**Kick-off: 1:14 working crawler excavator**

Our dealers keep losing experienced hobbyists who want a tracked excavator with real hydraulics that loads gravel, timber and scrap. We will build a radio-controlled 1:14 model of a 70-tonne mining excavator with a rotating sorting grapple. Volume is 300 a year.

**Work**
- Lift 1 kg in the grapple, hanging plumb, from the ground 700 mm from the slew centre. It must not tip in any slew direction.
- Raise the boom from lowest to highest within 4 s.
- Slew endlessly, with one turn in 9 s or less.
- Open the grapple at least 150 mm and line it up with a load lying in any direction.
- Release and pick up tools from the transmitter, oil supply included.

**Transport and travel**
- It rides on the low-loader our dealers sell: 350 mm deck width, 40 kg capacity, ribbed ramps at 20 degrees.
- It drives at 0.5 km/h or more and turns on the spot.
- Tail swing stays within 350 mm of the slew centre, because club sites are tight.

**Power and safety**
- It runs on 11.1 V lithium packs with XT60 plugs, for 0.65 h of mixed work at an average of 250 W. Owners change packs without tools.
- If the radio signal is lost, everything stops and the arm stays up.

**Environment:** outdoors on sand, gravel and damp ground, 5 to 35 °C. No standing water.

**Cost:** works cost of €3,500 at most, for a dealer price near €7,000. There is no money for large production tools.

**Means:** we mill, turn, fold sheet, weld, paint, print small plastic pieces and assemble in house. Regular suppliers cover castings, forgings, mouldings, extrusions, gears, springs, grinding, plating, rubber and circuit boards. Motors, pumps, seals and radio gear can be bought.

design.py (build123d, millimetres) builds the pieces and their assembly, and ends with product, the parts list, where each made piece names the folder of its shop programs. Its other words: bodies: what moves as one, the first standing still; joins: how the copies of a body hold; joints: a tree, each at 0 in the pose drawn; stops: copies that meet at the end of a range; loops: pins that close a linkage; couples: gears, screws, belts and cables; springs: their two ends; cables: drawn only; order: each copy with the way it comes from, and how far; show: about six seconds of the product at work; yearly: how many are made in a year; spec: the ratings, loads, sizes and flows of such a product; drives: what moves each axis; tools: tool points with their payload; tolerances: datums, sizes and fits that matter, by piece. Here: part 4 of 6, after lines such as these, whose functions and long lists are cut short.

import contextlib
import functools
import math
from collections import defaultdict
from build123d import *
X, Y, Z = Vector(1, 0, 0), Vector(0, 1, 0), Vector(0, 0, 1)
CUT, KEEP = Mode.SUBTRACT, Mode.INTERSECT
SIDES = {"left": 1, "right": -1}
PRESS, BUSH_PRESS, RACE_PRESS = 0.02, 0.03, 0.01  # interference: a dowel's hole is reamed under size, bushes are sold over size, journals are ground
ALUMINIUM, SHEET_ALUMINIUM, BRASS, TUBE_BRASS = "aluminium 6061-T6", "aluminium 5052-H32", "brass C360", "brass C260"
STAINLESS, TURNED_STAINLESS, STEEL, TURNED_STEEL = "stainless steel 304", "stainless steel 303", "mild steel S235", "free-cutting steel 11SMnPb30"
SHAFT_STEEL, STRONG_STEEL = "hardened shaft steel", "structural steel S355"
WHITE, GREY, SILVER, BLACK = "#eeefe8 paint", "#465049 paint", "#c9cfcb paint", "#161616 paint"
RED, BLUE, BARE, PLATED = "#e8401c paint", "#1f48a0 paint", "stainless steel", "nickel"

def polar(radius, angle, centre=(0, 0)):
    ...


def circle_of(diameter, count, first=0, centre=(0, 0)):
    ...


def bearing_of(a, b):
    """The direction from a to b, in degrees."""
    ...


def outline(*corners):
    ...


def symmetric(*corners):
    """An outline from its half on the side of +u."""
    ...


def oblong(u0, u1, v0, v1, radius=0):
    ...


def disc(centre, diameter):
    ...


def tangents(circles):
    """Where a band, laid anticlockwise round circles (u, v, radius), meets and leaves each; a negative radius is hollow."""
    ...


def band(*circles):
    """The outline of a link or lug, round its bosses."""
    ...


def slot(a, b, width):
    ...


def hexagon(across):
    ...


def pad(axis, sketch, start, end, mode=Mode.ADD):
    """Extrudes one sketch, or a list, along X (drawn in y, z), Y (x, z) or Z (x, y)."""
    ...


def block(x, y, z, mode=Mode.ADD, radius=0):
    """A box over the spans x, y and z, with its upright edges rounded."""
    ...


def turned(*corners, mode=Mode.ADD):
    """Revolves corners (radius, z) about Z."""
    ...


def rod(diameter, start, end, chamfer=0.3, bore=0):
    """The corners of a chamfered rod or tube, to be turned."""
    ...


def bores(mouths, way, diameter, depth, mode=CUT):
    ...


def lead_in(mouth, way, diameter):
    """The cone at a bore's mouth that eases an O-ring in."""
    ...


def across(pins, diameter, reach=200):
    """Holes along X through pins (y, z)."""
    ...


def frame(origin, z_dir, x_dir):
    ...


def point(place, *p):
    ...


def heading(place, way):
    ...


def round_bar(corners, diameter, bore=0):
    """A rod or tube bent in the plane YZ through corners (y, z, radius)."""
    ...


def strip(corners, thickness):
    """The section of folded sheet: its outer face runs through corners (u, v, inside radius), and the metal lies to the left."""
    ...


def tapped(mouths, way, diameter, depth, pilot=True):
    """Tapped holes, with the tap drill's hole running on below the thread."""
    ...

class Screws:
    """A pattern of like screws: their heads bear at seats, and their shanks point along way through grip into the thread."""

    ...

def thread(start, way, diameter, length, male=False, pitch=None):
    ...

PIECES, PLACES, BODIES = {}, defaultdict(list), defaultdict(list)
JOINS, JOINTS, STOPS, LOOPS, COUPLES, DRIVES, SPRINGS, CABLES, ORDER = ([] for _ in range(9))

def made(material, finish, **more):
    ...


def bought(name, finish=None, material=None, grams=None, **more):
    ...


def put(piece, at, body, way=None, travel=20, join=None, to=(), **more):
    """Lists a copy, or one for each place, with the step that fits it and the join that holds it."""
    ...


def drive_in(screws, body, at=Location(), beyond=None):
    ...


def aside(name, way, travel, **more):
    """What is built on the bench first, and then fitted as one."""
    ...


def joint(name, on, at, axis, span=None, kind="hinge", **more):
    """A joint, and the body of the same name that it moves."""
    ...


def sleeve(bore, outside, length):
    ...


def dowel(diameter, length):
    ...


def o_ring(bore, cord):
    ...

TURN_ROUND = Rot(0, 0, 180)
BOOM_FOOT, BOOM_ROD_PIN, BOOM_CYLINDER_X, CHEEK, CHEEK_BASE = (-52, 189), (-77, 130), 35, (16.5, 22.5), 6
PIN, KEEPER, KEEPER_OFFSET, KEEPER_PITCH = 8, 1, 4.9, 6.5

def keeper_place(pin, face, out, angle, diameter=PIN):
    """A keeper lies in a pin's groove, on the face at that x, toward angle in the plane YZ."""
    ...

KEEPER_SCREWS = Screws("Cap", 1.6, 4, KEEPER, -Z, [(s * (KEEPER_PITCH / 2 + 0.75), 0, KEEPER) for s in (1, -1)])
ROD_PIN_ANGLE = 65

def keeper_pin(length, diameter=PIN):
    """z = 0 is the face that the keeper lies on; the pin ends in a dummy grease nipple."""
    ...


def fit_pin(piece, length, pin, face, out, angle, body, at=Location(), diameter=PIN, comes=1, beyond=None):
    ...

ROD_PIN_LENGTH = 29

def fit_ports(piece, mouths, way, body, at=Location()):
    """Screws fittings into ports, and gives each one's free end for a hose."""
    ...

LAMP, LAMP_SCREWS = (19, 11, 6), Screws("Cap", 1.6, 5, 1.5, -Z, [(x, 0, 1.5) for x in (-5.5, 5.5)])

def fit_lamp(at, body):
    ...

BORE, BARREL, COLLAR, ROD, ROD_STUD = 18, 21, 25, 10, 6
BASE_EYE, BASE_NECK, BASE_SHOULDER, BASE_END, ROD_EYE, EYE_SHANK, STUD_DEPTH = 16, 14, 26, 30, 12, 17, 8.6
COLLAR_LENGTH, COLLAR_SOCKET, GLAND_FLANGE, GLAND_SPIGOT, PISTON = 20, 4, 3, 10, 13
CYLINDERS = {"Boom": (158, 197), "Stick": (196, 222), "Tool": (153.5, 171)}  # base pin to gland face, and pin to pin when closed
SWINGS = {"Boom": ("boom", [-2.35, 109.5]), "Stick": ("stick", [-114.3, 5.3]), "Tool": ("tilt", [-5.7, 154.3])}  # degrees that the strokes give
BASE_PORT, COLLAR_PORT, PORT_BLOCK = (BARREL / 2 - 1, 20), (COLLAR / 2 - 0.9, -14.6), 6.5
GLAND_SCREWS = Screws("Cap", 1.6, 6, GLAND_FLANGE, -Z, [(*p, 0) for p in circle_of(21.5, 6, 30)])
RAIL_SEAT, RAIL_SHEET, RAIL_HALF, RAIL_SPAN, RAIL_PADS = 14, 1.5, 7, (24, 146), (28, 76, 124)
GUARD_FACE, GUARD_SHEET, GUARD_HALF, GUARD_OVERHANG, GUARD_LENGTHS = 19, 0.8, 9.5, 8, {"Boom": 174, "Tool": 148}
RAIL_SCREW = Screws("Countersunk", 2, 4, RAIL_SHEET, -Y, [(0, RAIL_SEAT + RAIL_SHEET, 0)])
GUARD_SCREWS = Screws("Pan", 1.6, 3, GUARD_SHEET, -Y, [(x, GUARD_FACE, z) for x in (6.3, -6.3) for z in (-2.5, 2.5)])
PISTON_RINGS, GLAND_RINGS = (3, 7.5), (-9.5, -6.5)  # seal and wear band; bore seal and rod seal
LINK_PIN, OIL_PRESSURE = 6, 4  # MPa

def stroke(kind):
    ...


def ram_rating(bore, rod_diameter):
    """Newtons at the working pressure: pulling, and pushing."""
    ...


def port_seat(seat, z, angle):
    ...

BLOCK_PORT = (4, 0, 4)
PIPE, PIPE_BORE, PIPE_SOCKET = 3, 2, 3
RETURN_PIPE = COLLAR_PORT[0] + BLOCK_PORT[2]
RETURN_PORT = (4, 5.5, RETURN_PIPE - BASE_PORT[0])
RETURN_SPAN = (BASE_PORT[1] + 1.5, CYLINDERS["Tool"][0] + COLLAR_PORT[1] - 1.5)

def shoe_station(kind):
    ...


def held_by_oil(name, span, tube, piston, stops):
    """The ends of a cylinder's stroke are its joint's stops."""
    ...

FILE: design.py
def fit_cylinder(kind, name, carrier, base_pin, rod_pin, guard_side, rod_on):
    """Builds a cylinder between two pins; gives the hose ends at its base and its rod end."""
    (face, closed), length, axis = CYLINDERS[kind], (rod_pin - base_pin).length, (rod_pin - base_pin).normalized()
    at, fixed, moving = frame(base_pin, axis, X * guard_side), f"{name} barrel", f"{name} rod"
    head, eye, ram = at * Pos(0, 0, face), at * Pos(0, 0, length), at * Pos(0, 0, BASE_END + length - closed)
    base_angle, head_angle = (180, 0) if kind == "Tool" else (-90, -90)
    base = put("Tool cylinder base" if kind == "Tool" else "Cylinder base", at, fixed)
    tube = put(f"{kind} barrel", at, fixed, axis, 6, "solder", base)
    ports = [at * port_seat(*BASE_PORT, base_angle), head * port_seat(*COLLAR_PORT, head_angle) * TURN_ROUND]
    put("Port block", ports[0], fixed, heading(ports[0], Z), 5, "solder", base)
    collar = put("Cylinder collar", head * Rot(0, 0, head_angle), fixed, axis, 6, "solder", tube)
    if kind in GUARD_LENGTHS:
        put("Rail pad", [at * Pos(0, 0, z) for z in RAIL_PADS], fixed, heading(at, Y), 5, "solder", tube)
    if kind == "Tool":
        junction = at * port_seat(*BASE_PORT, 0)
        with aside("return pipe", heading(at, X), 6):
            pipe = put("Return pipe", at * Pos(RETURN_PIPE, 0, RETURN_SPAN[0]), fixed)
            blocks = put("Return block", junction, fixed, -axis, 5, "solder", pipe), put("Pipe block", ports[1], fixed, axis, 5, "solder", pipe)
        JOINS.extend([[blocks[0], base, "solder"], [blocks[1], collar, "solder"]])
        ends = fit_ports("Hose nipple", [RETURN_PORT], X, fixed, junction)
    else:
        put("Port block", ports[1], fixed, heading(ports[1], Z), 5, "solder", collar)
        ends = fit_ports("Hose nipple", [BLOCK_PORT], X, fixed, ports[1])
    ends = fit_ports("Hose nipple", [BLOCK_PORT], X, fixed, ports[0]) + ends
    with aside(f"{name} ram", axis, face):
        put(f"{kind} rod", ram * Pos(0, 0, PISTON), moving)
        with aside(f"{name} piston", -axis, 10):
            piston = put("Piston", ram, moving)
            put("Bore seal", ram * Pos(0, 0, PISTON_RINGS[0]), moving, -axis, 6)
            put("Wear band", ram * Pos(0, 0, PISTON_RINGS[1] - 1.5), moving, axis, 9)
    with aside(f"{name} gland", axis, length - face + 10):
        gland = put("Gland", head * Rot(0, 0, head_angle), fixed)
        put("Bore seal", head * Pos(0, 0, GLAND_RINGS[0]), fixed, -axis, 6)
        put("Rod seal", head * Pos(0, 0, GLAND_RINGS[1]), fixed, axis, 9)
        put("Wiper", head * Pos(0, 0, -2.5), fixed, axis, 5, "press", gland)
    drive_in(GLAND_SCREWS, fixed, head * Rot(0, 0, head_angle))
    put("Guarded rod eye" if kind in GUARD_LENGTHS else "Rod eye", eye, moving, axis, 10)
    if kind in GUARD_LENGTHS:
        out, slider = heading(at, Y), eye * Pos(0, 0, shoe_station(kind))
        put("Guard rail", at, fixed, out, 5)
        for z in RAIL_PADS:
            drive_in(RAIL_SCREW, fixed, at * Pos(0, 0, z))
        for turn in (0, 180):
            put("Guard shoe", slider * Rot(0, turn, 0), moving, heading(slider * Rot(0, turn, 0), X), 5)
        put(f"{kind} rod guard", eye, moving, out, 8)
        for seat in (eye, slider):
            drive_in(GUARD_SCREWS, moving, seat)
    span = [round(closed - length, 2), round(closed + stroke(kind) - length, 2)]
    (foot, stand, foot_pin), (top, load, top_pin) = [(fixed, carrier, base_pin), (moving, rod_on, rod_pin)][::-1 if kind == "Boom" else 1]  # the boom's cylinders stand on their rods
    joint(foot, stand, foot_pin, X)
    joint(top, foot, foot_pin, (top_pin - foot_pin).normalized(), span, "slide")
    STOPS.extend({"joint": top, "at": end, "between": [piston, stop]} for end, stop in zip(span, (base, gland)))
    LOOPS.append({"between": [top, load], "at": tuple(top_pin), "axis": (1, 0, 0)})
    DRIVES.append({"joint": top, "by": [tube, piston][::-1 if kind == "Boom" else 1], **ram_rating(BORE, ROD), "speed": 35})
    held_by_oil(*SWINGS[kind], tube, piston, (gland, base) if kind == "Boom" else (base, gland))
    return ends


# ================================================================ BOOM
# Drawn about its foot pin, with its tip toward -y.

BOOM_ANGLE, BOOM_LENGTH, BOOM_HALF, BOOM_WALL, BLEND = 65.6, 502, 21, 5, 1.5
BOOM = Pos(0, *BOOM_FOOT) * Rot(-BOOM_ANGLE, 0, 0)
BOOM_TIP, RAM_PIN, BOOM_SPLIT = (-BOOM_LENGTH, 0), (-228, 76), BOOM_WALL - BOOM_HALF
BOOM_SIDE = [(0, 0, 13), KNEE := (-162, -8, 132), (*BOOM_TIP, 11), BELLY := (-172, -156, -200)]
BOOM_POCKETS = [[(-440, 16, 8), (-265, 62.5, 23)], [(-189, 82, 29), (-97, 66, 25), (-150, 83, 31)]]
TIP_HALF, TIP_GAP, TIP_FORK, FOOT_HALF, FOOT_FORK = 23, 16.8, 45, 36, 52
FALL, UNDERSIDE = tangents(BOOM_SIDE)[1][1] % 360, tangents(BOOM_SIDE)[3][0] % 180  # where the straights to the tip leave knee and belly
LEG, FLARE = Rot(-33, 0, 0), (35, 96)


def back(angle, along=0, x=0, up=0):
    """A place on the boom's back, on the tangent that leaves the knee at that angle; z points off the back."""
    return Pos(0, *KNEE[:2]) * Rot(angle - 90, 0, 0) * Pos(x, -along, KNEE[2] + up)


def belly(angle, along=0, x=0, up=0):
    return Pos(0, *BELLY[:2]) * Rot(angle - 90, 0, 0) * Pos(x, -along, up - BELLY[2])


BOOM_SCREWS = Screws("Countersunk", 2.5, 12, BOOM_WALL, X, [edge(angle, along, -BOOM_HALF, up).position for edge, up, stations in (
    (back, -4.6, [(62, 0), (92, 0), *((FALL, s) for s in (56, 126, 186, 246))]), (belly, 4.6, [(70, 0), (96, 0), *((UNDERSIDE, s) for s in (30, 90, 150, 220))])) for angle, along in stations])
FORK_SCREWS = Screws("Cap", 4, 16, BOOM_WALL, X, [point(LEG, -BOOM_HALF, -68, z) for z in (-6, 10)])
HOOD_FRAME, HOOD_FACE = Pos(0, *RAM_PIN) * Rot(-119, 0, 0), 50
HOOD_SCREWS = Screws("Cap", 3, 10, BOOM_WALL, X, [(BOOM_HALF - BOOM_WALL, y, 0) for y in (-9.5, 9.5)])
HOOD_KEEPER, TIP_KEEPER, FOOT_KEEPER, LUG_KEEPER = 270, 20, 150, -8
BRACKET, STICK_RAM_PIN, LUGS, BRACKET_FLOOR = back(FALL), (-25, 34), (BASE_EYE / 2 + 0.3, 13), 5
LUG_SCREWS = Screws("Cap", 4, 14, BRACKET_FLOOR, -Z, [(0, y, BRACKET_FLOOR) for y in (-10, -70)])
LUG_DOWEL, LUG_DOWEL_SIZE = Pos(0, -40, 0), 4  # takes the cylinder's push off the screws
LAMP_ARM, LAMP_ON_ARM = Pos(0, -265.5, 55.7) * Rot(90 + BOOM_ANGLE, 0, 0), Pos(36, 0, 0) * Rot(0, 0, 90)
LAMP_ARM_SCREWS = Screws("Cap", 2, 6, 2.5, -X, [(BOOM_HALF + 2.5, y, -8.5) for y in (-4, 4)])
SIDE_PIPES, TOP_PIPES, PIPE_STANDOFF, PIPE_START, PIPE_JOG = (-11.5, -1.5), (14.8, 21), 3.5, 58, (232, 266)
SIDE_PITCH, TOP_PITCH = SIDE_PIPES[1] - SIDE_PIPES[0], TOP_PIPES[1] - TOP_PIPES[0]
PIPES = {  # x, height over the back, run at the foot, run toward the tip, jog
    "Low side pipe": (BOOM_HALF + PIPE_STANDOFF, SIDE_PIPES[0], 22, 278, 14), "High side pipe": (BOOM_HALF + PIPE_STANDOFF, SIDE_PIPES[1], 22, 278, 14),
    "Inner top pipe": (TOP_PIPES[0], PIPE_STANDOFF, 4, 215, 0), "Outer top pipe": (TOP_PIPES[1], PIPE_STANDOFF, 4, 278, 20),
}
CLAMP_SCREW = Screws("Cap", 1.6, 10, 2 * PIPE_STANDOFF, -Z, [(0, 0, PIPE_STANDOFF)])
HOSE_CLAMP = back(76, up=PIPE_STANDOFF)
CLAMPS = {
    "Wide pipe clamp": [back(*at, s * (BOOM_HALF + PIPE_STANDOFF), sum(SIDE_PIPES) / 2) * Rot(0, s * 90, 0) for at in ((FALL, 154), (FALL, 7), (72, 0)) for s in (1, -1)],
    "Narrow pipe clamp": [back(FALL, along, s * sum(TOP_PIPES) / 2, PIPE_STANDOFF) for along in (104, 200) for s in (1, -1)] + [HOSE_CLAMP],
}


def handed(at, s):
    """The place of a piece on the left side, or of the same piece turned round for the right."""
    return at if s > 0 else at * TURN_ROUND


@functools.cache
def whole_boom():
    plan = symmetric((FOOT_HALF, 30), (FOOT_HALF, -FLARE[0], 60), (BOOM_HALF, -FLARE[1], 60), (BOOM_HALF, -600))
    with BuildPart() as boom:
        pad(X, band(*BOOM_SIDE), -FOOT_HALF - 1, FOOT_HALF + 1)
        extrude(LEG * Pos(0, 0, -300) * plan, 400, dir=heading(LEG, Z), mode=KEEP)
        fillet([e for e in boom.edges() if e.length > 0 and abs(e.center().X) > 1 and any(abs(f.normal_at().X) < 0.01 for f in boom.faces() if e in f.edges())], BLEND)
        extrude(LEG * Pos(0, 0, -40) * oblong(-CHEEK[1] - 0.3, CHEEK[1] + 0.3, -FOOT_FORK, 50, 6.5), 80, dir=heading(LEG, Z), mode=CUT)
        for s in (1, -1):
            pad(X, [slot(BOOM_TIP, (-490, 3.3), 18), slot((-289, 61), (-279, 65), 4)], s * BOOM_HALF, s * TIP_HALF)
            HOOD_SCREWS.at(handed(HOOD_FRAME, s)).clear(2 * (BOOM_HALF - BOOM_WALL))
            LAMP_ARM_SCREWS.at(handed(LAMP_ARM, s)).tap(through=BOOM_WALL)
        block((-TIP_GAP, TIP_GAP), (-520, TIP_FORK - BOOM_LENGTH), (-20, 40), CUT)
        pad(X, [band(*pocket) for pocket in BOOM_POCKETS], BOOM_SPLIT, -BOOM_SPLIT, CUT)
        across([(0, 0), BOOM_TIP, RAM_PIN], PIN)
        for at in (at for places in CLAMPS.values() for at in places):
            CLAMP_SCREW.at(at).tap()
        KEEPER_SCREWS.at(keeper_place(BOOM_TIP, TIP_HALF, 1, TIP_KEEPER)).tap()
        KEEPER_SCREWS.at(keeper_place((0, 0), -FOOT_HALF, -1, FOOT_KEEPER)).tap()
        LUG_SCREWS.at(BRACKET).tap()
        bores([(BRACKET * LUG_DOWEL).position], heading(BRACKET, -Z), LUG_DOWEL_SIZE - PRESS, 7)
        BOOM_SCREWS.clear()
        FORK_SCREWS.clear(10)
        for screws in (BOOM_SCREWS, FORK_SCREWS):
            screws.tap()
    return boom.part


def parted(whole, at, keep):
    with BuildPart() as part:
        add(whole)
        split(bisect_by=Plane.YZ.offset(at), keep=keep)
    return part.part


@made(ALUMINIUM, WHITE)
def make_boom():
    return parted(whole_boom(), BOOM_SPLIT, Keep.TOP)


@made(ALUMINIUM, WHITE)
def make_boom_side_plate():
    return parted(whole_boom(), BOOM_SPLIT, Keep.BOTTOM)


@made(ALUMINIUM, WHITE)
def make_cylinder_hood():
    """Takes a boom cylinder's eye from below."""
    with BuildPart() as hood:
        pad(X, disc((0, 0), 36), BOOM_HALF, BOOM_HALF + 1.5)
        pad(X, outline((-14.5, 8), (-14.5, -14, 8.5), (14.5, -14, 8.5), (14.5, 8)), BOOM_HALF, HOOD_FACE)
        block((BOOM_CYLINDER_X - LUGS[0], BOOM_CYLINDER_X + LUGS[0]), (-11.6, 11.6), (-10.4, 9), CUT, 3.2)
        across([(0, 0)], PIN)
        HOOD_SCREWS.tap(through=9)
        KEEPER_SCREWS.at(keeper_place((0, 0), HOOD_FACE, 1, HOOD_KEEPER)).tap()
    return hood.part


@made(ALUMINIUM, WHITE)
def make_stick_cylinder_bracket():
    """Drawn on the boom's back, where the knee ends."""
    with BuildPart() as bracket:
        pad(X, outline((-88, -20), (58, -20), (58, -11.5), (14, 33, 60), (-27, 48.5, 12), (-88, 2.5)), -LUGS[1], LUGS[1])
        pad(X, [disc((0, -KNEE[2]), 2 * KNEE[2]), oblong(-100, 0, -30, 0)], -20, 20, CUT)
        block((-LUGS[0], LUGS[0]), (-100, 70), (BRACKET_FLOOR, 60), CUT)
        block((-BARREL / 2 - 0.4, BARREL / 2 + 0.4), (-100, STICK_RAM_PIN[0] - 8), (BRACKET_FLOOR + 18, 60), CUT, 4.2)
        across([STICK_RAM_PIN], PIN)
        LUG_SCREWS.clear()
        bores([LUG_DOWEL.position], Z, LUG_DOWEL_SIZE, BRACKET_FLOOR)
        KEEPER_SCREWS.at(keeper_place(STICK_RAM_PIN, LUGS[1], 1, LUG_KEEPER)).tap(through=LUGS[1] - LUGS[0])
    return bracket.part


@bought(f"ISO2338 {LUG_DOWEL_SIZE}x{2 * BRACKET_FLOOR}", BARE)
def make_bracket_dowel():
    return dowel(LUG_DOWEL_SIZE, 2 * BRACKET_FLOOR)


@made(ALUMINIUM, WHITE)
def make_lamp_arm():
    with BuildPart() as arm:
        pad(Y, outline((BOOM_HALF, 0), (BOOM_HALF, -12), (BOOM_HALF + 2.5, -12), (BOOM_HALF + 2.5, -5, 1.55), (41, -5), (41, 0)), -8, 8)
        LAMP_ARM_SCREWS.clear()
        LAMP_SCREWS.at(LAMP_ON_ARM).tap(through=5)
    return arm.part


def pipe_corners(name):
    _, up, foot, tip, jog = PIPES[name]
    radius, half = KNEE[2] + up, (FALL - PIPE_START) / 2
    flat = lambda *at: tuple(back(*at).position)[1:]
    run = [(*flat(FALL, PIPE_JOG[0], 0, up), 12), (*flat(FALL, PIPE_JOG[1], 0, up + jog), 12)] if jog else []
    return [flat(PIPE_START, -foot, 0, up), (*polar(radius / math.cos(math.radians(half)), PIPE_START + half, KNEE), radius), *run, flat(FALL, tip, 0, up + jog)]


def bent_pipe(corners):
    with BuildPart() as pipe:
        round_bar(corners, PIPE, PIPE_BORE)
    return pipe.part


@made(TUBE_BRASS, "#c8bb98 nickel")
def make_low_side_pipe():
    return bent_pipe(pipe_corners("Low side pipe"))


@made(TUBE_BRASS, "#c8bb98 nickel")
def make_high_side_pipe():
    return bent_pipe(pipe_corners("High side pipe"))


@made(TUBE_BRASS, "#c8bb98 nickel")
def make_inner_top_pipe():
    return bent_pipe(pipe_corners("Inner top pipe"))


@made(TUBE_BRASS, "#c8bb98 nickel")
def make_outer_top_pipe():
    return bent_pipe(pipe_corners("Outer top pipe"))


FLANGE_PORT = (0, 0, 7)


@made(BRASS, "#c8bb98 nickel")
def make_pipe_flange():
    """Soldered on a pipe's end, for a hose nipple."""
    with BuildPart() as flange:
        block((-2.9, 2.9), (-3.4, 3.4), (-PIPE_SOCKET, FLANGE_PORT[2]))
        bores([(0, 0, 0)], -Z, PIPE + 0.05, PIPE_SOCKET)
        bores([(0, 0, 0)], Z, 2.5, FLANGE_PORT[2])
        tapped([FLANGE_PORT], -Z, 3, 3.5, False)
    return flange.part


def fit_flange(pipe, corners, at, body):
    """Closes the last straight of the corners; gives the nipple's free end."""
    way = Vector(0, *polar(1, bearing_of(*corners[-2:])))
    seat = at * frame((0, *corners[-1]), way, X)
    put("Pipe flange", seat, body, heading(at, way), 4, "solder", pipe)
    return fit_ports("Hose nipple", [FLANGE_PORT], Z, body, seat)[0]


def clamp_half(pitch):
    """Two of them, face to face, hold two pipes or hoses."""
    with BuildPart() as half:
        block((-pitch / 2 - 2.4, pitch / 2 + 2.4), (-2.5, 2.5), (0, PIPE_STANDOFF))
        pad(Y, [disc((s * pitch / 2, 0), PIPE) for s in (1, -1)], -3, 3, CUT)
        CLAMP_SCREW.clear()
    return half.part


@made(BRASS, PLATED)
def make_wide_pipe_clamp():
    return clamp_half(SIDE_PITCH)


@made(BRASS, PLATED)
def make_narrow_pipe_clamp():
    return clamp_half(TOP_PITCH)


def fit_clamp(piece, at, body, lower):
    put(piece, at * Rot(180 * lower, 0, 0), body, heading(at, Z), 5)
    if not lower:
        drive_in(CLAMP_SCREW, body, at)


@made(TURNED_STAINLESS, BARE)
def make_foot_pin():
    return keeper_pin(2 * FOOT_HALF)


@made(TURNED_STAINLESS, BARE)
def make_boom_pin():
    return keeper_pin(2 * TIP_HALF)


@made(TURNED_STAINLESS, BARE)
def make_bracket_pin():
    return keeper_pin(2 * LUGS[1])


def fit_boom():
    """Gives the hose ends of each pipe, at the foot and toward the tip."""
    left, ends = heading(BOOM, X), {}
    with aside("boom", heading(BOOM * LEG, -Y), 80):
        with aside("boom body", X, 5):
            beam = put("Boom", BOOM, "boom")
            put("Cylinder hood", BOOM * HOOD_FRAME, "boom", left, 10)
            drive_in(HOOD_SCREWS, "boom", BOOM * HOOD_FRAME)
        with aside("boom side plate", -left, 30):
            put("Boom side plate", BOOM, "boom")
            put("Cylinder hood", BOOM * handed(HOOD_FRAME, -1), "boom", -left, 10)
            drive_in(HOOD_SCREWS, "boom", BOOM * handed(HOOD_FRAME, -1))
        for screws in (BOOM_SCREWS, FORK_SCREWS):
            drive_in(screws, "boom", BOOM)
        put("Bracket dowel", BOOM * BRACKET * LUG_DOWEL * Pos(0, 0, -BRACKET_FLOOR), "boom", heading(BOOM * BRACKET, Z), 8, "press", beam)
        put("Stick cylinder bracket", BOOM * BRACKET, "boom", heading(BOOM * BRACKET, Z), 20)
        drive_in(LUG_SCREWS, "boom", BOOM * BRACKET)
        for piece, places in CLAMPS.items():
            for at in places:
                fit_clamp(piece, BOOM * at, "boom", True)
        for piece, (x, *_) in PIPES.items():
            for side, s in SIDES.items():
                at, corners = BOOM * Pos(s * x, 0, 0), pipe_corners(piece)
                with aside(f"{side} {piece.lower()}", X * s if "side" in piece else heading(BOOM * BRACKET, Z), 30):
                    pipe = put(piece, at, "boom")
                    ends[side, piece] = fit_flange(pipe, corners[::-1], at, "boom"), fit_flange(pipe, corners, at, "boom")
        for piece, places in CLAMPS.items():
            for at in places:
                fit_clamp(piece, BOOM * at, "boom", False)
        for s in SIDES.values():
            arm = BOOM * handed(LAMP_ARM, s)
            put("Lamp arm", arm, "boom", X * s, 10)
            drive_in(LAMP_ARM_SCREWS, "boom", arm)
            fit_lamp(handed(arm * LAMP_ON_ARM, s), "boom")
    fit_pin("Foot pin", 2 * FOOT_HALF, (0, 0), -FOOT_HALF, -1, FOOT_KEEPER, "boom", BOOM)
    joint("boom", "slew", BOOM.position, X)
    for side, s in SIDES.items():
        x = s * BOOM_CYLINDER_X
        with aside(f"{side} boom cylinder", None, 0, path=[(0, 0, -22), (0, -60, 0)]):
            ends[f"{side} boom"] = fit_cylinder("Boom", f"{side} boom", "boom", point(BOOM, x, *RAM_PIN), Vector(x, *BOOM_ROD_PIN), 1, "slew")
        fit_pin("Boom pin", 2 * TIP_HALF, (0, 0), HOOD_FACE, 1, HOOD_KEEPER, "boom", BOOM * handed(HOOD_FRAME, s))
        fit_pin("Rod pin", ROD_PIN_LENGTH, BOOM_ROD_PIN, s * CHEEK[0], -s, ROD_PIN_ANGLE, "slew", comes=s, beyond=(0, -160, 0))
    return ends


# ================================================================ STICK AND LINKAGE
# Drawn about the boom's tip pin, with its nose toward -y and its cylinder on the side of +z.

STICK_ANGLE, STICK_LENGTH, STICK_HALF, STICK_SLOT, STICK_WALL = 84.3, 233, 16.5, BASE_EYE / 2 + 0.5, 5
STICK = Pos(point(BOOM, 0, *BOOM_TIP)) * Rot(STICK_ANGLE, 0, 0)
NOSE_PIN, LINK_FOOT, HEEL_PIN, TOOL_RAM_PIN, HEEL_KEEPER, TOOL_KEEPER = (-STICK_LENGTH, 0), (-201, 10), (79, 18), (13, 60), 150, -38
STICK_SIDE = [(-245, -11.5, 11.4), (-172, -15, 100), (-48, -13, 200), (6, -11, 30), (21, -6, 30), (55, 3, 100), (86, 9, 5), (90.5, 25, 30), (86, 48, 30), (79, 60, 7), (51, 62, 40), (28, 68, 40),
              (3, 72.5, 8), (2, 47, 3.5), (-38, 42, 100), (-129, 27, 200), (-201, 18.5, 50), (-245, 12, 11.4)]
STICK_WEB = [(44, -10), (66, 22, 6), (70, 42, 6), (58, 51, 6), (24, 47), (-10, 45.4), (-10, 90), (110, 90), (110, -10)]
STICK_POCKETS = [[(-172, 3, 9), (-34, 15, 17)], [(22, 24, 12), (46, 28, 10)]]
STICK_SCREWS = Screws("Countersunk", 3, 16, STICK_HALF - STICK_SLOT, X, [(-STICK_HALF, *p) for p in ((-216, -2), (-187, -5), (-112, -9), (-70, -8), (-85, 29), (-8, 30), (-12, 10), (38, 7), (61, 41))])
HOSE_EYE_SCREW = Screws("Cap", 2, 3, 0, -X, [(STICK_HALF, -62, 33)])
STRAP_Y, STRAP_SHEET = 35, 0.8
STRAP_SCREWS = Screws("Pan", 1.6, 4, STRAP_SHEET, -X, [(STICK_HALF + STRAP_SHEET, STRAP_Y, z) for z in (55, 59)])
SERVICE, SERVICE_OFFSET, SERVICE_X, SERVICE_FACE = Pos(0, -140.5, 2.5) * Rot(33, 0, 0), 7.2, 21, 26
SERVICE_PIPES = {"Long service pipe": [(4, SERVICE_OFFSET), (29, SERVICE_OFFSET, 7), (29, -20)], "Short service pipe": [(4, -SERVICE_OFFSET), (21, -SERVICE_OFFSET, 7), (21, -29)]}
SERVICE_SCREWS = Screws("Cap", 2, 12, 7.3, -X, [(STICK_HALF + 7.3, y, z) for y in (-3.6, 3.6) for z in (-4, 4)])
SIDE_LINK, TOOL_LINK, COUPLER_PITCH, COUPLER_ANGLE, LINK_BOSS, LINK_BUSH = 54.5, 49, 42.5, 54.5, 18, 8
COUPLER_PIN = polar(COUPLER_PITCH, COUPLER_ANGLE, NOSE_PIN)
LINK_DIAGONAL = math.dist(LINK_FOOT, COUPLER_PIN)
LINK_HEAD = polar(SIDE_LINK, bearing_of(LINK_FOOT, COUPLER_PIN) - math.degrees(math.acos((SIDE_LINK**2 + LINK_DIAGONAL**2 - TOOL_LINK**2) / (2 * SIDE_LINK * LINK_DIAGONAL))), LINK_FOOT)
SIDE_LINKS = STICK * Pos(0, *LINK_FOOT) * Rot(bearing_of(LINK_FOOT, LINK_HEAD), 0, 0)
TOOL_LINK_FRAME = STICK * Pos(0, *COUPLER_PIN) * Rot(bearing_of(COUPLER_PIN, LINK_HEAD), 0, 0)
LINK_INNER, LINK_SHANK, LINK_FACE, CAP_SHEET = STICK_HALF + 0.2, 25.5, 30, 1.5
CAP_SCREWS = Screws("Pan", 1.6, 4, CAP_SHEET, -Z, [(*p, CAP_SHEET) for p in circle_of(9.6, 4, 45)])
PIN_SCREW = Screws("Countersunk", 2, 6, CAP_SHEET, -Z, [(0, 0, CAP_SHEET)])
HOSE_CLIPS = [frame((LINK_SHANK + PIPE_STANDOFF, SIDE_LINK / 2 + dy, 0), X, Z) for dy in (-11, 11)]


def service_block(s, z):
    return SERVICE * Pos(0, 0, z) * Rot(0, 180 * (s < 0), 0)


@functools.cache
def whole_stick():
    with BuildPart() as stick:
        pad(X, outline(*STICK_SIDE), -STICK_HALF, STICK_HALF)
        fillet([e for e in stick.edges() if abs(e.center().X) > 1], BLEND)
        pad(X, outline(*STICK_WEB), -STICK_SLOT, STICK_SLOT, CUT)
        pad(X, [band(*pocket) for pocket in STICK_POCKETS], -STICK_SLOT, STICK_HALF - STICK_WALL - 1.5, CUT)
        pad(X, outline((-246, 9.5), (-215, 9.5, 8), (-204, 22), (-246, 22)), -STICK_SLOT, 4, CUT)  # room for the lock's hose
        across([HEEL_PIN, TOOL_RAM_PIN], PIN)
        across([(0, 0)], PIN + 2)
        across([NOSE_PIN, LINK_FOOT], LINK_BUSH)
        STICK_SCREWS.clear()
        for screws in (STICK_SCREWS, HOSE_EYE_SCREW, *(KEEPER_SCREWS.at(keeper_place(pin, STICK_HALF, 1, angle)) for pin, angle in ((HEEL_PIN, HEEL_KEEPER), (TOOL_RAM_PIN, TOOL_KEEPER)))):
            screws.tap()
        for s in (1, -1):
            STRAP_SCREWS.on(s).tap()
            for z in (SERVICE_OFFSET, -SERVICE_OFFSET):
                SERVICE_SCREWS.at(service_block(s, z)).tap()
    return stick.part


@made(ALUMINIUM, WHITE)
def make_stick():
    return parted(whole_stick(), -STICK_SLOT, Keep.TOP)


@made(ALUMINIUM, WHITE)
def make_stick_side_plate():
    return parted(whole_stick(), -STICK_SLOT, Keep.BOTTOM)


@made(TURNED_STAINLESS, BARE)
def make_stick_pin():
    return keeper_pin(2 * STICK_HALF)


@made(STAINLESS, "#c8bb98 steel")
def make_heel_strap():
    half = STICK_HALF + STRAP_SHEET
    with BuildPart() as strap:
        pad(Y, strip([(half, 52.5), (half, 76, 0.8), (-half, 76, 0.8), (-half, 52.5)], STRAP_SHEET), STRAP_Y - 2.5, STRAP_Y + 2.5)
        for s in (1, -1):
            STRAP_SCREWS.on(s).clear()
    return strap.part


SERVICE_PORT = (SERVICE_X, -7, 0)


@made(BRASS, "#b8b8b0 nickel")
def make_service_block():
    """Ends a tool line on the stick."""
    with BuildPart() as part:
        pad(X, oblong(-7, 7, -6.8, 6.8, 1), STICK_HALF, SERVICE_FACE)
        bores([(SERVICE_X, 7, 0)], -Y, PIPE + 0.05, PIPE_SOCKET)
        bores([SERVICE_PORT], Y, 2.5, 14)
        tapped([SERVICE_PORT], Y, 3, 3.5, False)
        SERVICE_SCREWS.clear(3)
    return part.part


@made(TUBE_BRASS, "#c8bb98 nickel")
def make_long_service_pipe():
    return bent_pipe(SERVICE_PIPES["Long service pipe"])


@made(TUBE_BRASS, "#c8bb98 nickel")
def make_short_service_pipe():
    return bent_pipe(SERVICE_PIPES["Short service pipe"])


@bought("sintered bronze bush 6 x 8 x 10", "bronze", "sintered bronze")
def make_link_bush():
    return sleeve(LINK_PIN + 0.02, LINK_BUSH + BUSH_PRESS, 10)


def cap_seat(pin, face):
    return frame((face, *pin), X * math.copysign(1, face), Y)


@made(ALUMINIUM, GREY)
def make_side_link():
    with BuildPart() as link:
        pad(X, slot((0, 0), (SIDE_LINK, 0), 11), LINK_INNER, LINK_SHANK)
        pad(X, [disc((y, 0), LINK_BOSS) for y in (0, SIDE_LINK)], LINK_INNER, LINK_FACE)
        across([(0, 0), (SIDE_LINK, 0)], LINK_PIN)
        for y in (0, SIDE_LINK):
            CAP_SCREWS.at(cap_seat((y, 0), LINK_FACE)).tap()
        for at in HOSE_CLIPS:
            CLAMP_SCREW.at(at).tap()
    return link.part


@made(ALUMINIUM, GREY)
def make_tool_link():
    """Drawn from the coupler's pin; its fork takes the rod's eye."""
    with BuildPart() as link:
        pad(X, band((0, 0, LINK_BOSS / 2), (TOOL_LINK, 0, LINK_BOSS / 2 - 0.5)), -STICK_HALF, STICK_HALF)
        block((-ROD_EYE / 2 - 0.3, ROD_EYE / 2 + 0.3), (TOOL_LINK - 13, 70), (-10, 10), CUT, 3.2)
        across([(0, 0), (TOOL_LINK, 0)], LINK_BUSH)
    return link.part


@made(STAINLESS, "#d4d4cc steel")
def make_pin_cap():
    with BuildPart() as cap:
        pad(Z, disc((0, 0), 14), 0, CAP_SHEET)
        PIN_SCREW.clear()
        CAP_SCREWS.clear()
    return cap.part


def capped_pin(length):
    """A screw through each cap holds it by its soft core."""
    with BuildPart() as pin:
        turned(*rod(LINK_PIN - 0.05, 0, length, 0.4))
        for end in (Pos(0, 0, length), Rot(180, 0, 0)):
            PIN_SCREW.at(end).tap()
    return pin.part


@made(SHAFT_STEEL, "ground steel")
def make_link_pin():
    return capped_pin(2 * LINK_FACE)


def fit_link_pin(piece, at, pin, face, body):
    put(piece, at * frame((-face, *pin), X, Y), body, X, 2 * face + 1)
    for s in (1, -1):
        put("Pin cap", seat := at * cap_seat(pin, s * face), body, X * s, 5)
        for screws in (CAP_SCREWS, PIN_SCREW):
            drive_in(screws, body, seat)


def fit_link_bushes(at, pins, body, into):
    for s in (1, -1):
        put("Link bush", [at * frame((s * STICK_HALF, *pin), -X * s, Y) for pin in pins], body, X * s, 12, "press", into[s < 0])


def fit_stick():
    """Gives the hose ends of its cylinders and service blocks."""
    ends, rise = {}, heading(BOOM * BRACKET, Z)
    with aside("stick", heading(STICK, Z), 70):
        halves = put("Stick", STICK, "stick"), put("Stick side plate", STICK, "stick", -X, 10)
        drive_in(STICK_SCREWS, "stick", STICK)
        drive_in(HOSE_EYE_SCREW, "stick", STICK)
        for s, half in zip((1, -1), halves):
            put("Pivot bush", STICK * frame((s * STICK_HALF, 0, 0), -X * s, Y), "stick", X * s, 8, "press", half)
        fit_link_bushes(STICK, (NOSE_PIN, LINK_FOOT), "stick", halves)
        put("Heel strap", STICK, "stick", heading(STICK, Z), 25)
        for side, s in SIDES.items():
            drive_in(STRAP_SCREWS.on(s), "stick", STICK)
            for piece, corners in SERVICE_PIPES.items():
                seat, at = STICK * service_block(s, corners[0][1]), STICK * SERVICE * Pos(s * SERVICE_X, 0, 0)
                with aside(f"{side} {piece.lower()}", X * s, 15):
                    pipe = put(piece, at, "stick")
                    put("Service block", seat, "stick", heading(seat, -Y), 5, "solder", pipe)
                    ends[side, piece] = fit_flange(pipe, corners, at, "stick"), *fit_ports("Hose nipple", [SERVICE_PORT], -Y, "stick", seat)
                drive_in(SERVICE_SCREWS, "stick", seat)
    fit_pin("Boom pin", 2 * TIP_HALF, BOOM_TIP, TIP_HALF, 1, TIP_KEEPER, "boom", BOOM)
    joint("stick", "boom", STICK.position, X)
    joint("tilt", "stick", COUPLER.position, X, after={"stick": -45})  # the grapple curls right in once the stick is out
    with aside("stick cylinder", rise, 60):
        ends["stick"] = fit_cylinder("Stick", "stick", "boom", point(BOOM * BRACKET, 0, *STICK_RAM_PIN), point(STICK, 0, *HEEL_PIN), -1, "stick")
    fit_pin("Bracket pin", 2 * LUGS[1], STICK_RAM_PIN, LUGS[1], 1, LUG_KEEPER, "boom", BOOM * BRACKET)
    fit_pin("Stick pin", 2 * STICK_HALF, HEEL_PIN, STICK_HALF, 1, HEEL_KEEPER, "stick", STICK)
    with aside("tool cylinder", heading(STICK, Z), 40):
        ends["tilt"] = fit_cylinder("Tool", "tool", "stick", point(STICK, 0, *TOOL_RAM_PIN), point(STICK, 0, *LINK_HEAD), 1, "side links")
        put("Eye bush", STICK * frame((-ROD_EYE / 2, *LINK_HEAD), X, Y), "tool rod", X, 14, "press", f"Guarded rod eye-{len(PLACES['Guarded rod eye'])}")
    fit_pin("Stick pin", 2 * STICK_HALF, TOOL_RAM_PIN, STICK_HALF, 1, TOOL_KEEPER, "stick", STICK)
    with aside("tool link", heading(TOOL_LINK_FRAME, -Y), 30):
        link = put("Tool link", TOOL_LINK_FRAME, "tool link")
        fit_link_bushes(TOOL_LINK_FRAME, ((0, 0), (TOOL_LINK, 0)), "tool link", (link, link))
    for s in SIDES.values():
        put("Side link", at := SIDE_LINKS * Rot(0, 180 * (s < 0), 0), "side links", X * s, 20)
        for clip, lower in ((clip, lower) for clip in HOSE_CLIPS for lower in (True, False)):
            fit_clamp("Narrow pipe clamp", at * clip, "side links", lower)
    for y in (0, SIDE_LINK):
        fit_link_pin("Link pin", SIDE_LINKS, (y, 0), LINK_FACE, "side links")
    joint("side links", "stick", SIDE_LINKS.position, X)
    joint("tool link", "side links", point(STICK, 0, *LINK_HEAD), X)
    LOOPS.append({"between": ["tool link", "tilt"], "at": tuple(TOOL_LINK_FRAME.position), "axis": (1, 0, 0)})
    return ends


@bought("sintered bronze bush 6 x 8 x 12", "bronze", "sintered bronze")
def make_eye_bush():
    return sleeve(LINK_PIN + 0.02, PIN + BUSH_PRESS, ROD_EYE)


# ================================================================ QUICK COUPLER
# Drawn about the stick's nose pin, with y toward the tool link's pin and z toward the tool.

COUPLER = STICK * Pos(0, *NOSE_PIN) * Rot(COUPLER_ANGLE, 0, 0)
COUPLER_HALF, COUPLER_FLOOR, COUPLER_SOLE, COUPLER_END = 24, 14, 32.7, 57
HEAD_PINS, HEAD_HALF, HEAD_PLATE, HEAD_KEEPERS = [(3.5, 20.5), (47, 20.5)], 29.3, (33, 37), [(1, 20), (-1, 160)]
LOCK, LOCK_BORE, LOCK_BOLT, LOCK_STROKE = frame((0, 0, HEAD_PINS[1][1] + 5.5), Y, X), 8, 5, 10
LOCK_PLUG, LOCK_END, LOCK_TIP, LOCK_RINGS, LOCK_PORTS = (7, 12), 29.5, 52.5, (25.3, 40.5), [(0, y, COUPLER_FLOOR) for y in (13.6, 28.5)]
HEAD_LUGS, HEAD_LUG, LUG_ROOM = (4.5, 9.5), 9, (0.5, 3.5, 1.5)  # they carry the second pin close beside the bolt; room at their sides, in front and behind
NOTCH_FLARE = 10  # degrees: the second pin swings out about the first
OIL_FACE, OIL_LINES, OIL_Y, OIL_BLOCK = 21, (-10, -3.5, 3.5, 10), 64.5, ((55, 70), 6)
FACE_SEAL_RECESS = 1.1
OIL_PORTS, MANIFOLD_PORTS = [(x, OIL_Y, OIL_BLOCK[1]) for x in OIL_LINES], [(x, 72, 27) for x in OIL_LINES]
OIL_BLOCK_SCREWS = Screws("Cap", 2, 8, 5.3, -X, [(LINK_INNER + 5.3, *p) for p in ((59, 9.5), (64, 15.5))])
MANIFOLD_SCREWS = Screws("Cap", 2, 8, 2, -Z, [(x, 66, HEAD_PLATE[0] + 2) for x in (-16, 16)])
PLUG_THREAD = (10, LOCK_PLUG[1] - LOCK_PLUG[0])


@made(ALUMINIUM, GREY, threads=[thread(point(LOCK, 0, 0, LOCK_PLUG[0]), Y, *PLUG_THREAD, pitch=1)])
def make_coupler():
    """A hook takes the head's first pin and a notch the second; the bolt shuts the notch."""
    (hook, height), (notch, _), (beside, before, behind), lug = *HEAD_PINS, LUG_ROOM, HEAD_LUG / 2
    with BuildPart() as coupler:
        pad(X, [band((0, 0, 10), (22, -39, -33.5), (COUPLER_PITCH, 0, 10), (20, 14, 4)),
                outline((-9.2, 4), (42, 4), (52, -2), (55, 4.5, 5), (68, 4.5, 3), (68, 20.5, 2), (COUPLER_END, 20.5), (COUPLER_END, COUPLER_SOLE, 4), (-3, COUPLER_SOLE, 3), (-3, 13, 10))], -COUPLER_HALF, COUPLER_HALF)
        block((-LINK_INNER, LINK_INNER), (-20, 80), (-20, COUPLER_FLOOR), CUT)
        block((-LINK_INNER, LINK_INNER), (-20, 1.5), (0, height), CUT)  # clears the stick when the tool is curled in
        block((-LINK_INNER, LINK_INNER), (OIL_BLOCK[0][0] - 0.3, 80), (-20, OIL_FACE + 0.3), CUT)
        pad(X, [slot((-10, height), (hook, height), LINK_PIN + 0.05), *(slot((notch, height), polar(20, angle, (notch, height)), LINK_PIN + 0.05) for angle in (90, 90 + NOTCH_FLARE))], -30, 30, CUT)
        across([(0, 0), (COUPLER_PITCH, 0)], LINK_PIN)
        for diameter, end in ((10.5, LOCK_PLUG[0]), (10, LOCK_PLUG[1]), (9, LOCK_PLUG[1] + 2), (LOCK_BORE, LOCK_END), (LOCK_BOLT, LOCK_TIP + 1.5)):
            bores([point(LOCK, 0, 0, -10)], Y, diameter, end + 10)
        for diameter, start in ((LOCK_BORE, LOCK_PLUG[1] + 2), (LOCK_BOLT, LOCK_END)):
            lead_in(point(LOCK, 0, 0, start), Y, diameter)
        tapped(LOCK_PORTS, Z, 3, 3.5)
        bores(LOCK_PORTS, Z, 1.5, 10)
        for s in (1, -1):
            block((s * (HEAD_LUGS[0] - beside), s * (HEAD_LUGS[1] + beside)), (notch - lug - before, notch + lug + behind), (height - lug - beside, COUPLER_SOLE), CUT, 2.2)
            OIL_BLOCK_SCREWS.on(s).clear(3)
            for y in (0, COUPLER_PITCH):
                CAP_SCREWS.at(cap_seat((y, 0), s * COUPLER_HALF)).tap()
    return coupler.part


@made(SHAFT_STEEL, "ground steel")
def make_coupler_pin():
    return capped_pin(2 * COUPLER_HALF)

@made(TURNED_STAINLESS, BARE)
def make_lock_bolt():
    start, tip, piston, bolt, (big, small) = LOCK_PLUG[1] + LOCK_STROKE, LOCK_TIP, LOCK_BORE / 2 - 0.03, LOCK_BOLT / 2 - 0.02, LOCK_RINGS
    with BuildPart() as part:
        turned((0, start), (2, start), (2, start + 2), (piston, start + 2), (piston, big - 0.7), (3.2, big - 0.7), (3.2, big + 0.7), (piston, big + 0.7), (piston, LOCK_END - 2), (3.2, LOCK_END - 2), (3.2, LOCK_END),
               (bolt, LOCK_END), (bolt, small - 0.7), (1.7, small - 0.7), (1.7, small + 0.7), (bolt, small + 0.7), (bolt, tip - 1), (bolt - 0.5, tip), (0, tip))
    return part.part


@bought("socket plug M10x1 with sealing coat", "blackened steel", "steel", threads=[thread((0, 0, LOCK_PLUG[0]), Z, *PLUG_THREAD, True, 1)])
def make_lock_plug():
    with BuildPart() as plug:
        turned(*rod(10, *LOCK_PLUG))
        pad(Z, hexagon(5), LOCK_PLUG[0], LOCK_PLUG[0] + 3, CUT)
    return plug.part


@made(BRASS, "#c9a227 brass")
def make_oil_block():
    """The coupler's half of the four oil lines."""
    with BuildPart() as part:
        block((-LINK_INNER, LINK_INNER), OIL_BLOCK[0], (OIL_BLOCK[1], OIL_FACE))
        tapped(OIL_PORTS, Z, 3, 3.5)
        bores(OIL_PORTS, Z, 1.5, 20)
        bores([(x, OIL_Y, OIL_FACE) for x in OIL_LINES], -Z, 5.6, FACE_SEAL_RECESS)
        for s in (1, -1):
            OIL_BLOCK_SCREWS.on(s).tap()
    return part.part


@bought("ORING 2.5x1.5")
def make_face_seal():
    """Its thick cord follows the play of the tool on the coupler."""
    return o_ring(2.5, 1.5)


@made(BRASS, "#c9a227 brass")
def make_tool_manifold():
    with BuildPart() as part:
        block((-19, 19), (COUPLER_END + 1, MANIFOLD_PORTS[0][1]), (OIL_FACE, HEAD_PLATE[0]))
        tapped(MANIFOLD_PORTS, -Y, 3, 3.5)
        bores(MANIFOLD_PORTS, -Y, 1.5, 8.5)
        bores([(x, OIL_Y, OIL_FACE) for x in OIL_LINES], Z, 1.5, 6)
        MANIFOLD_SCREWS.tap()
    return part.part


# ================================================================ GRAPPLE
# The rotator and all below it are drawn along z from the head's sole; the jaws open along x.

ROTATOR_ON_HEAD = Pos(0, 26.9, 38.7) * Rot(-10.8, 0, 0)
ROTATOR = COUPLER * ROTATOR_ON_HEAD
GRAPPLE = ROTATOR * Rot(0, 0, -19)
ROTATOR_MOTOR, MOTOR_SEAT, MOTOR_CASE = "miniature gerotor hydraulic motor 0.5 cm3, 6 MPa", 8.4, 26
TURN_BEARING, TURN_SEAT, TURN_RING, TOP_PLATE = (25, 37, 7), 13, 56, (27, 30)
TURN_END = TURN_SEAT + TURN_BEARING[2]
ROTATOR_PORTS = [(x, 12, 5.6) for x in (-3.5, 3.5)]
HOUSING_SCREWS = Screws("Countersunk", 3, 10, HEAD_PLATE[1] - HEAD_PLATE[0], Z, [(x, y, HEAD_PLATE[0]) for x in (-18.5, 18.5) for y in (17, 36)])
ROTATOR_MOTOR_SCREWS = Screws("Cap", 2, 12, 9, Z, [(*p, MOTOR_SEAT - 9) for p in circle_of(20, 3, 30)])
TURN_RING_SCREWS = Screws("Cap", 2.5, 8, 3.5, Z, [(*p, TURN_SEAT - 3.5) for p in circle_of(47, 4, 45)])
HUB_SCREWS = Screws("Cap", 3, 16, 12.1, Z, [(*p, TOP_PLATE[0] - 12.1) for p in circle_of(16, 4, 45)])
BODY_HALF, BODY_SHEET, FLOOR_SHEET = 26.2, 4, 2
BODY_SCREWS = Screws("Countersunk", 2, 8, TOP_PLATE[1] - TOP_PLATE[0], Z, [(x, s * (BODY_HALF - BODY_SHEET / 2), TOP_PLATE[0]) for x in (-33, -11, 11, 33) for s in (1, -1)])
BODY_FLOOR = [(29, 81), (0, 78, 20), (-29, 81)]
JAW_PIVOT, JAW_HEAD, JAW_LEVER, TIMING_CRANK, TIMING_ANGLES = (38, 63), (57, 59), (41, 48.8), 9, (252, 98)
TIMING_PINS = [polar(TIMING_CRANK, angle, JAW_PIVOT) for angle in TIMING_ANGLES]
TIMING_ENDS = [TIMING_PINS[0], (-TIMING_PINS[1][0], TIMING_PINS[1][1])]
RIBS, RIB_PITCH, RIB, TIE_TUBE, JAW_PIN, LEVER_PIN = 10, 10, 3, (5, 8), 4, 3
JAW_HALF, BACK_BAR = ((RIBS - 1) * RIB_PITCH + RIB) / 2, (80.3, 92, 97)
EDGE, EDGE_DEPTH, EDGE_SHEET, EDGE_TEETH = Pos(55, 0, 148) * Rot(0, 59.5, 0), 32, 2, 20  # x runs back from the teeth, z points outward
EDGE_SCREWS = Screws("Pan", 2, 4, EDGE_SHEET, -Z, [(x, 2 * RIB_PITCH * k, 0) for x in (13, 21) for k in range(-2, 3)])
JAW_BORE, JAW_ROD, JAW_BARREL, JAW_NECK, JAW_CHAMBER, JAW_PISTON, JAW_CLOSED, JAW_EYE = 10, 5, 13, 14, (17, 50.5), 6, 70.3, 10.5
JAW_BARREL_END, JAW_RINGS, JAW_SWING = JAW_CHAMBER[1] + 6, (2.5, -3.8, -2), [-23.2, 36.7]
JAW_PORTS = [(0, -JAW_BARREL / 2 - 4, z) for z in (JAW_CHAMBER[0] + 1, JAW_CHAMBER[1] - 1)]
JAW_GLAND_SCREWS = Screws("Cap", 1.6, 5, 1.5, -Z, [(x, y, 1.5) for x in (-4.9, 4.9) for y in (-4.9, 4.9)])


@made(ALUMINIUM, RED)
def make_grapple_head():
    inner, (y, z), lug = COUPLER_HALF + 0.3, HEAD_PINS[1], HEAD_LUG / 2
    with BuildPart() as head:
        block((-HEAD_HALF, HEAD_HALF), (6, 70), HEAD_PLATE, radius=3)
        for s in (1, -1):
            pad(X, outline((-4, 13, 7.4), (52, 13, 6), (60, HEAD_PLATE[0]), (60, HEAD_PLATE[1]), (5, HEAD_PLATE[1], 3), (-4, 25.5, 7)), s * inner, s * HEAD_HALF)
            block([s * x for x in HEAD_LUGS], (y - lug, y + lug), (z - lug, HEAD_PLATE[0]))
        across(HEAD_PINS, LINK_PIN)
        bores([(0, 26.2, HEAD_PLATE[0])], Z, MOTOR_CASE + 2, 5)
        for pin, (s, angle) in zip(HEAD_PINS, HEAD_KEEPERS):
            KEEPER_SCREWS.at(keeper_place(pin, s * HEAD_HALF, s, angle, LINK_PIN)).tap(through=HEAD_HALF - inner)
        HOUSING_SCREWS.clear()
        MANIFOLD_SCREWS.clear(3)
    return head.part


@made(TURNED_STAINLESS, BARE)
def make_head_pin():
    return keeper_pin(2 * HEAD_HALF, LINK_PIN)


@made(ALUMINIUM, RED)
def make_rotator_housing():
    on_head = ROTATOR_ON_HEAD.inverse()
    with BuildPart() as housing:
        block((-23, 23), (-20.5, 27), (-8, TURN_SEAT), radius=4)
        add(on_head * Solid.make_box(60, 90, 30, Plane((-30, -15, HEAD_PLATE[1] - 30))), mode=CUT)
        pad(Z, [disc((0, 0), MOTOR_CASE + 1), oblong(-7.5, 7.5, 0, 30)], -8, MOTOR_SEAT, CUT)
        bores([(0, 0, TURN_SEAT)], -Z, 33, 1.6)
        bores([(0, 0, 0)], Z, 8, 20)
        ROTATOR_MOTOR_SCREWS.tap(through=3)
        TURN_RING_SCREWS.clear(20)
        HOUSING_SCREWS.at(on_head).tap()
    return housing.part


@bought(ROTATOR_MOTOR, "steel", "steel", 34, threads=[thread(p, -Y, 3, 3.5) for p in ROTATOR_PORTS])
def make_rotator_motor():
    with BuildPart() as case:
        turned(*rod(MOTOR_CASE, -2.8, MOTOR_SEAT))
        block((-10, 10), (ROTATOR_PORTS[0][1], 20), (-5, 10), CUT)
        bores([(0, 0, MOTOR_SEAT)], -Z, 6.05, 8)
        tapped(ROTATOR_PORTS, -Y, 3, 3.5, False)
        ROTATOR_MOTOR_SCREWS.clear(3)
    return case.part


@bought(ROTATOR_MOTOR, "steel", "steel", 4)
def make_rotator_shaft():
    """It ends in a tongue."""
    with BuildPart() as shaft:
        turned(*rod(6, MOTOR_SEAT - 8, TURN_SEAT + 3.5))
        for s in (1, -1):
            block((-4, 4), (s * 1.48, s * 4), (TURN_SEAT - 1.5, 20), CUT)
    return shaft.part


@made(TURNED_STEEL, RED)
def make_rotator_ring():
    seat = (TURN_BEARING[1] - PRESS) / 2
    with BuildPart() as ring:
        turned((seat + 0.4, TURN_SEAT), (TURN_RING / 2, TURN_SEAT), (TURN_RING / 2, TURN_END + 0.7), (TURN_RING / 2 - 0.5, TURN_END + 1.2), (seat - 2, TURN_END + 1.2), (seat - 2, TURN_END), (seat, TURN_END), (seat, TURN_SEAT + 0.4))
        TURN_RING_SCREWS.tap()
    return ring.part


@bought("BEARING 6805")
def make_rotator_bearing_inner():
    return sleeve(TURN_BEARING[0], 28.8, TURN_BEARING[2])


@bought("BEARING 6805")
def make_rotator_bearing_outer():
    return sleeve(28.9, *TURN_BEARING[1:])


@made(TURNED_STEEL, "blackened steel")
def make_rotator_hub():
    r, top, end = (TURN_BEARING[0] + RACE_PRESS) / 2, TURN_SEAT - 1.2, TOP_PLATE[0] - 0.1
    with BuildPart() as hub:
        turned((0, top), (r + 1.4, top), (r + 1.4, TURN_SEAT), (r, TURN_SEAT), (r, end - 0.5), (r - 0.5, end), (0, end))
        pad(Z, slot((-3.5, 0), (3.5, 0), 3), top, top + 5, CUT)
        HUB_SCREWS.clear(4)
    return hub.part


@made(TURNED_STEEL, "blackened steel")
def make_rotator_spacer():
    return sleeve(TURN_BEARING[0] + 0.1, 28.4, TOP_PLATE[0] - TURN_END)


@made(STEEL, RED)
def make_grapple_top_plate():
    with BuildPart() as plate:
        block((-46, 46), (-30, 30), TOP_PLATE, radius=1.5)
        HUB_SCREWS.tap(through=TOP_PLATE[1] - TOP_PLATE[0])
        BODY_SCREWS.clear()
    return plate.part


@made(STEEL, RED)
def make_grapple_side():
    with BuildPart() as side:
        pad(Y, symmetric((39, TOP_PLATE[1]), (39, 36, 3), (45.5, 44, 4), (40, 55, 6), (44.5, 65, 8), (43, 71.5, 3), (*BODY_FLOOR[0], 4), BODY_FLOOR[1]), BODY_HALF - BODY_SHEET, BODY_HALF)
        pad(Y, [oblong(-12, 12, 44, 55, 1), *(disc((s * JAW_PIVOT[0], JAW_PIVOT[1]), JAW_PIN + 0.1) for s in (1, -1))], 0, 30, CUT)
        BODY_SCREWS.tap()
    return side.part


@made(STEEL, RED)
def make_grapple_floor():
    half = BODY_HALF - BODY_SHEET
    with BuildPart() as floor:
        pad(Y, strip(BODY_FLOOR, FLOOR_SHEET), -half, half)
        for s in (1, -1):
            slope = Pos(0, 0, BODY_FLOOR[1][1]) * Rot(0, -s * bearing_of(BODY_FLOOR[1], BODY_FLOOR[0]), 0)
            extrude([slope * slot((s * 9, y), (s * 24, y), 3) for y in (-15, 0, 15)], 5, both=True, mode=CUT)
    return floor.part


def on_edge(along, depth):
    return tuple(point(EDGE, along, 0, -depth))[::2]


def jaw_rib(lever):
    with BuildPart() as rib:
        pad(Y, band((*JAW_HEAD, 7.5), (47, 91, 36.5), (*on_edge(9, 3.2), 3.2), (49, 88, -21)), -RIB / 2, RIB / 2)
        if lever:
            pad(Y, band((*JAW_LEVER, 4), (*JAW_HEAD, 7), (*TIMING_PINS[1], 3.5), (*TIMING_PINS[0], 3.5)), -RIB / 2, RIB / 2)
            pad(Y, [disc(JAW_PIVOT, JAW_PIN + 0.1), *(disc(p, LEVER_PIN - PRESS) for p in (JAW_LEVER, *TIMING_PINS))], -RIB, RIB, CUT)
        seat = outline(on_edge(0, -2), on_edge(EDGE_DEPTH + 0.2, -2), on_edge(EDGE_DEPTH + 0.2, 2 * EDGE_SHEET), on_edge(0, 2 * EDGE_SHEET))
        pad(Y, [seat, oblong(BACK_BAR[0], 90, BACK_BAR[1] - 0.1, BACK_BAR[2] + 0.1), disc(JAW_HEAD, TIE_TUBE[1] + 0.25)], -RIB, RIB, CUT)
    return rib.part


@made(STEEL, BLUE)
def make_jaw_rib():
    return jaw_rib(False)


@made(STEEL, BLUE)
def make_lever_rib():
    return jaw_rib(True)


@made(STEEL, BLUE)
def make_jaw_lug():
    with BuildPart() as lug:
        pad(Y, band((*JAW_PIVOT, 6.5), (56, 57, 8), (60, 64.5, 5)), -RIB / 2, RIB / 2)
        pad(Y, [disc(JAW_PIVOT, JAW_PIN - PRESS), disc(JAW_HEAD, TIE_TUBE[1] + 0.25)], -RIB, RIB, CUT)
    return lug.part


@made(STEEL, BLUE)
def make_jaw_tube():
    return sleeve(*TIE_TUBE, 2 * JAW_HALF)


@made(STEEL, BLUE)
def make_jaw_back_bar():
    with BuildPart() as bar:
        block((BACK_BAR[0], BACK_BAR[0] + RIB), (-JAW_HALF, JAW_HALF), BACK_BAR[1:])
    return bar.part


@made(STEEL, BLUE)
def make_edge_carrier():
    with BuildPart() as carrier:
        block((6, EDGE_DEPTH), (-JAW_HALF, JAW_HALF), (-2 * EDGE_SHEET, -EDGE_SHEET))
        EDGE_SCREWS.tap(through=EDGE_SHEET)
    return carrier.part


@made("wear steel 450 HB", "#17529a paint")
def make_jaw_edge():
    pitch = 2 * JAW_HALF / EDGE_TEETH
    teeth = [c for k in range(EDGE_TEETH) for y in [JAW_HALF - (k + 0.5) * pitch] for c in ((2.5, y + 1.6), (0, y + 0.9), (0, y - 0.9), (2.5, y - 1.6))]
    with BuildPart() as edge:
        pad(Z, outline((EDGE_DEPTH, -JAW_HALF), (EDGE_DEPTH, JAW_HALF), (2.5, JAW_HALF), *teeth, (2.5, -JAW_HALF)), -EDGE_SHEET, 0)
        EDGE_SCREWS.clear()
    return edge.part


@bought(f"ISO2338 {JAW_PIN}x60", BARE)
def make_jaw_pin():
    return dowel(JAW_PIN, 60)


@bought(f"ISO2338 {LEVER_PIN}x32", BARE)
def make_lever_pin():
    return dowel(LEVER_PIN, 32)


@bought(f"ISO2338 {LEVER_PIN}x12", BARE)
def make_timing_pin():
    return dowel(LEVER_PIN, 12)


@made(STEEL, "blackened steel")
def make_timing_link():
    """Crosses from one jaw's lever to the other's, so that they move alike."""
    with BuildPart() as link:
        pad(Y, slot(*TIMING_ENDS, 6.4), 7, 13)
        pad(Y, [disc(p, LEVER_PIN + 0.05) for p in TIMING_ENDS], 0, 20, CUT)
    return link.part


@made(BRASS, "brass")
def make_jaw_barrel():
    half = JAW_BARREL / 2
    with BuildPart() as part:
        block((-half, half), (-half, half), (JAW_NECK, JAW_BARREL_END))
        block((-half, half), (-half, -2), (JAW_NECK, JAW_NECK + 2.3), CUT)  # clears the lever ribs
        block((-3.3, 3.3), (JAW_PORTS[0][1], 0), (JAW_NECK, JAW_BARREL_END))
        pad(X, outline((-3.5, JAW_NECK), (-3.5, -3.5, 3.45), (3.5, -3.5, 3.45), (3.5, JAW_NECK)), -3.3, 3.3)
        bores([(0, 0, JAW_BARREL_END)], -Z, JAW_BORE, JAW_BARREL_END - JAW_CHAMBER[0])
        lead_in((0, 0, JAW_BARREL_END), -Z, JAW_BORE)
        tapped(JAW_PORTS, Y, 3, 3.5)
        bores(JAW_PORTS, Y, 1.5, 7)
        across([(0, 0)], LEVER_PIN + 0.05)
        JAW_GLAND_SCREWS.at(Pos(0, 0, JAW_BARREL_END)).tap()
    return part.part


@made(BRASS, "brass")
def make_jaw_gland():
    end, r, bore, (_, outer, inner) = JAW_CHAMBER[1] - JAW_BARREL_END, JAW_BORE / 2 - 0.03, JAW_ROD / 2 + 0.025, JAW_RINGS
    with BuildPart() as gland:
        turned((bore, end), (r - 0.4, end), (r, end + 0.4), (r, outer - 0.7), (4.2, outer - 0.7), (4.2, outer + 0.7), (r, outer + 0.7), (r, 0), (8.8, 0), (8.8, 1.5), (bore, 1.5),
               (bore, inner + 0.7), (3.3, inner + 0.7), (3.3, inner - 0.7), (bore, inner - 0.7))
        block((-JAW_BARREL / 2, JAW_BARREL / 2), (-JAW_BARREL / 2, JAW_BARREL / 2), (end, 2), KEEP)
        JAW_GLAND_SCREWS.clear()
    return gland.part


JAW_ROD_LENGTH = JAW_CLOSED - JAW_EYE - JAW_CHAMBER[0]
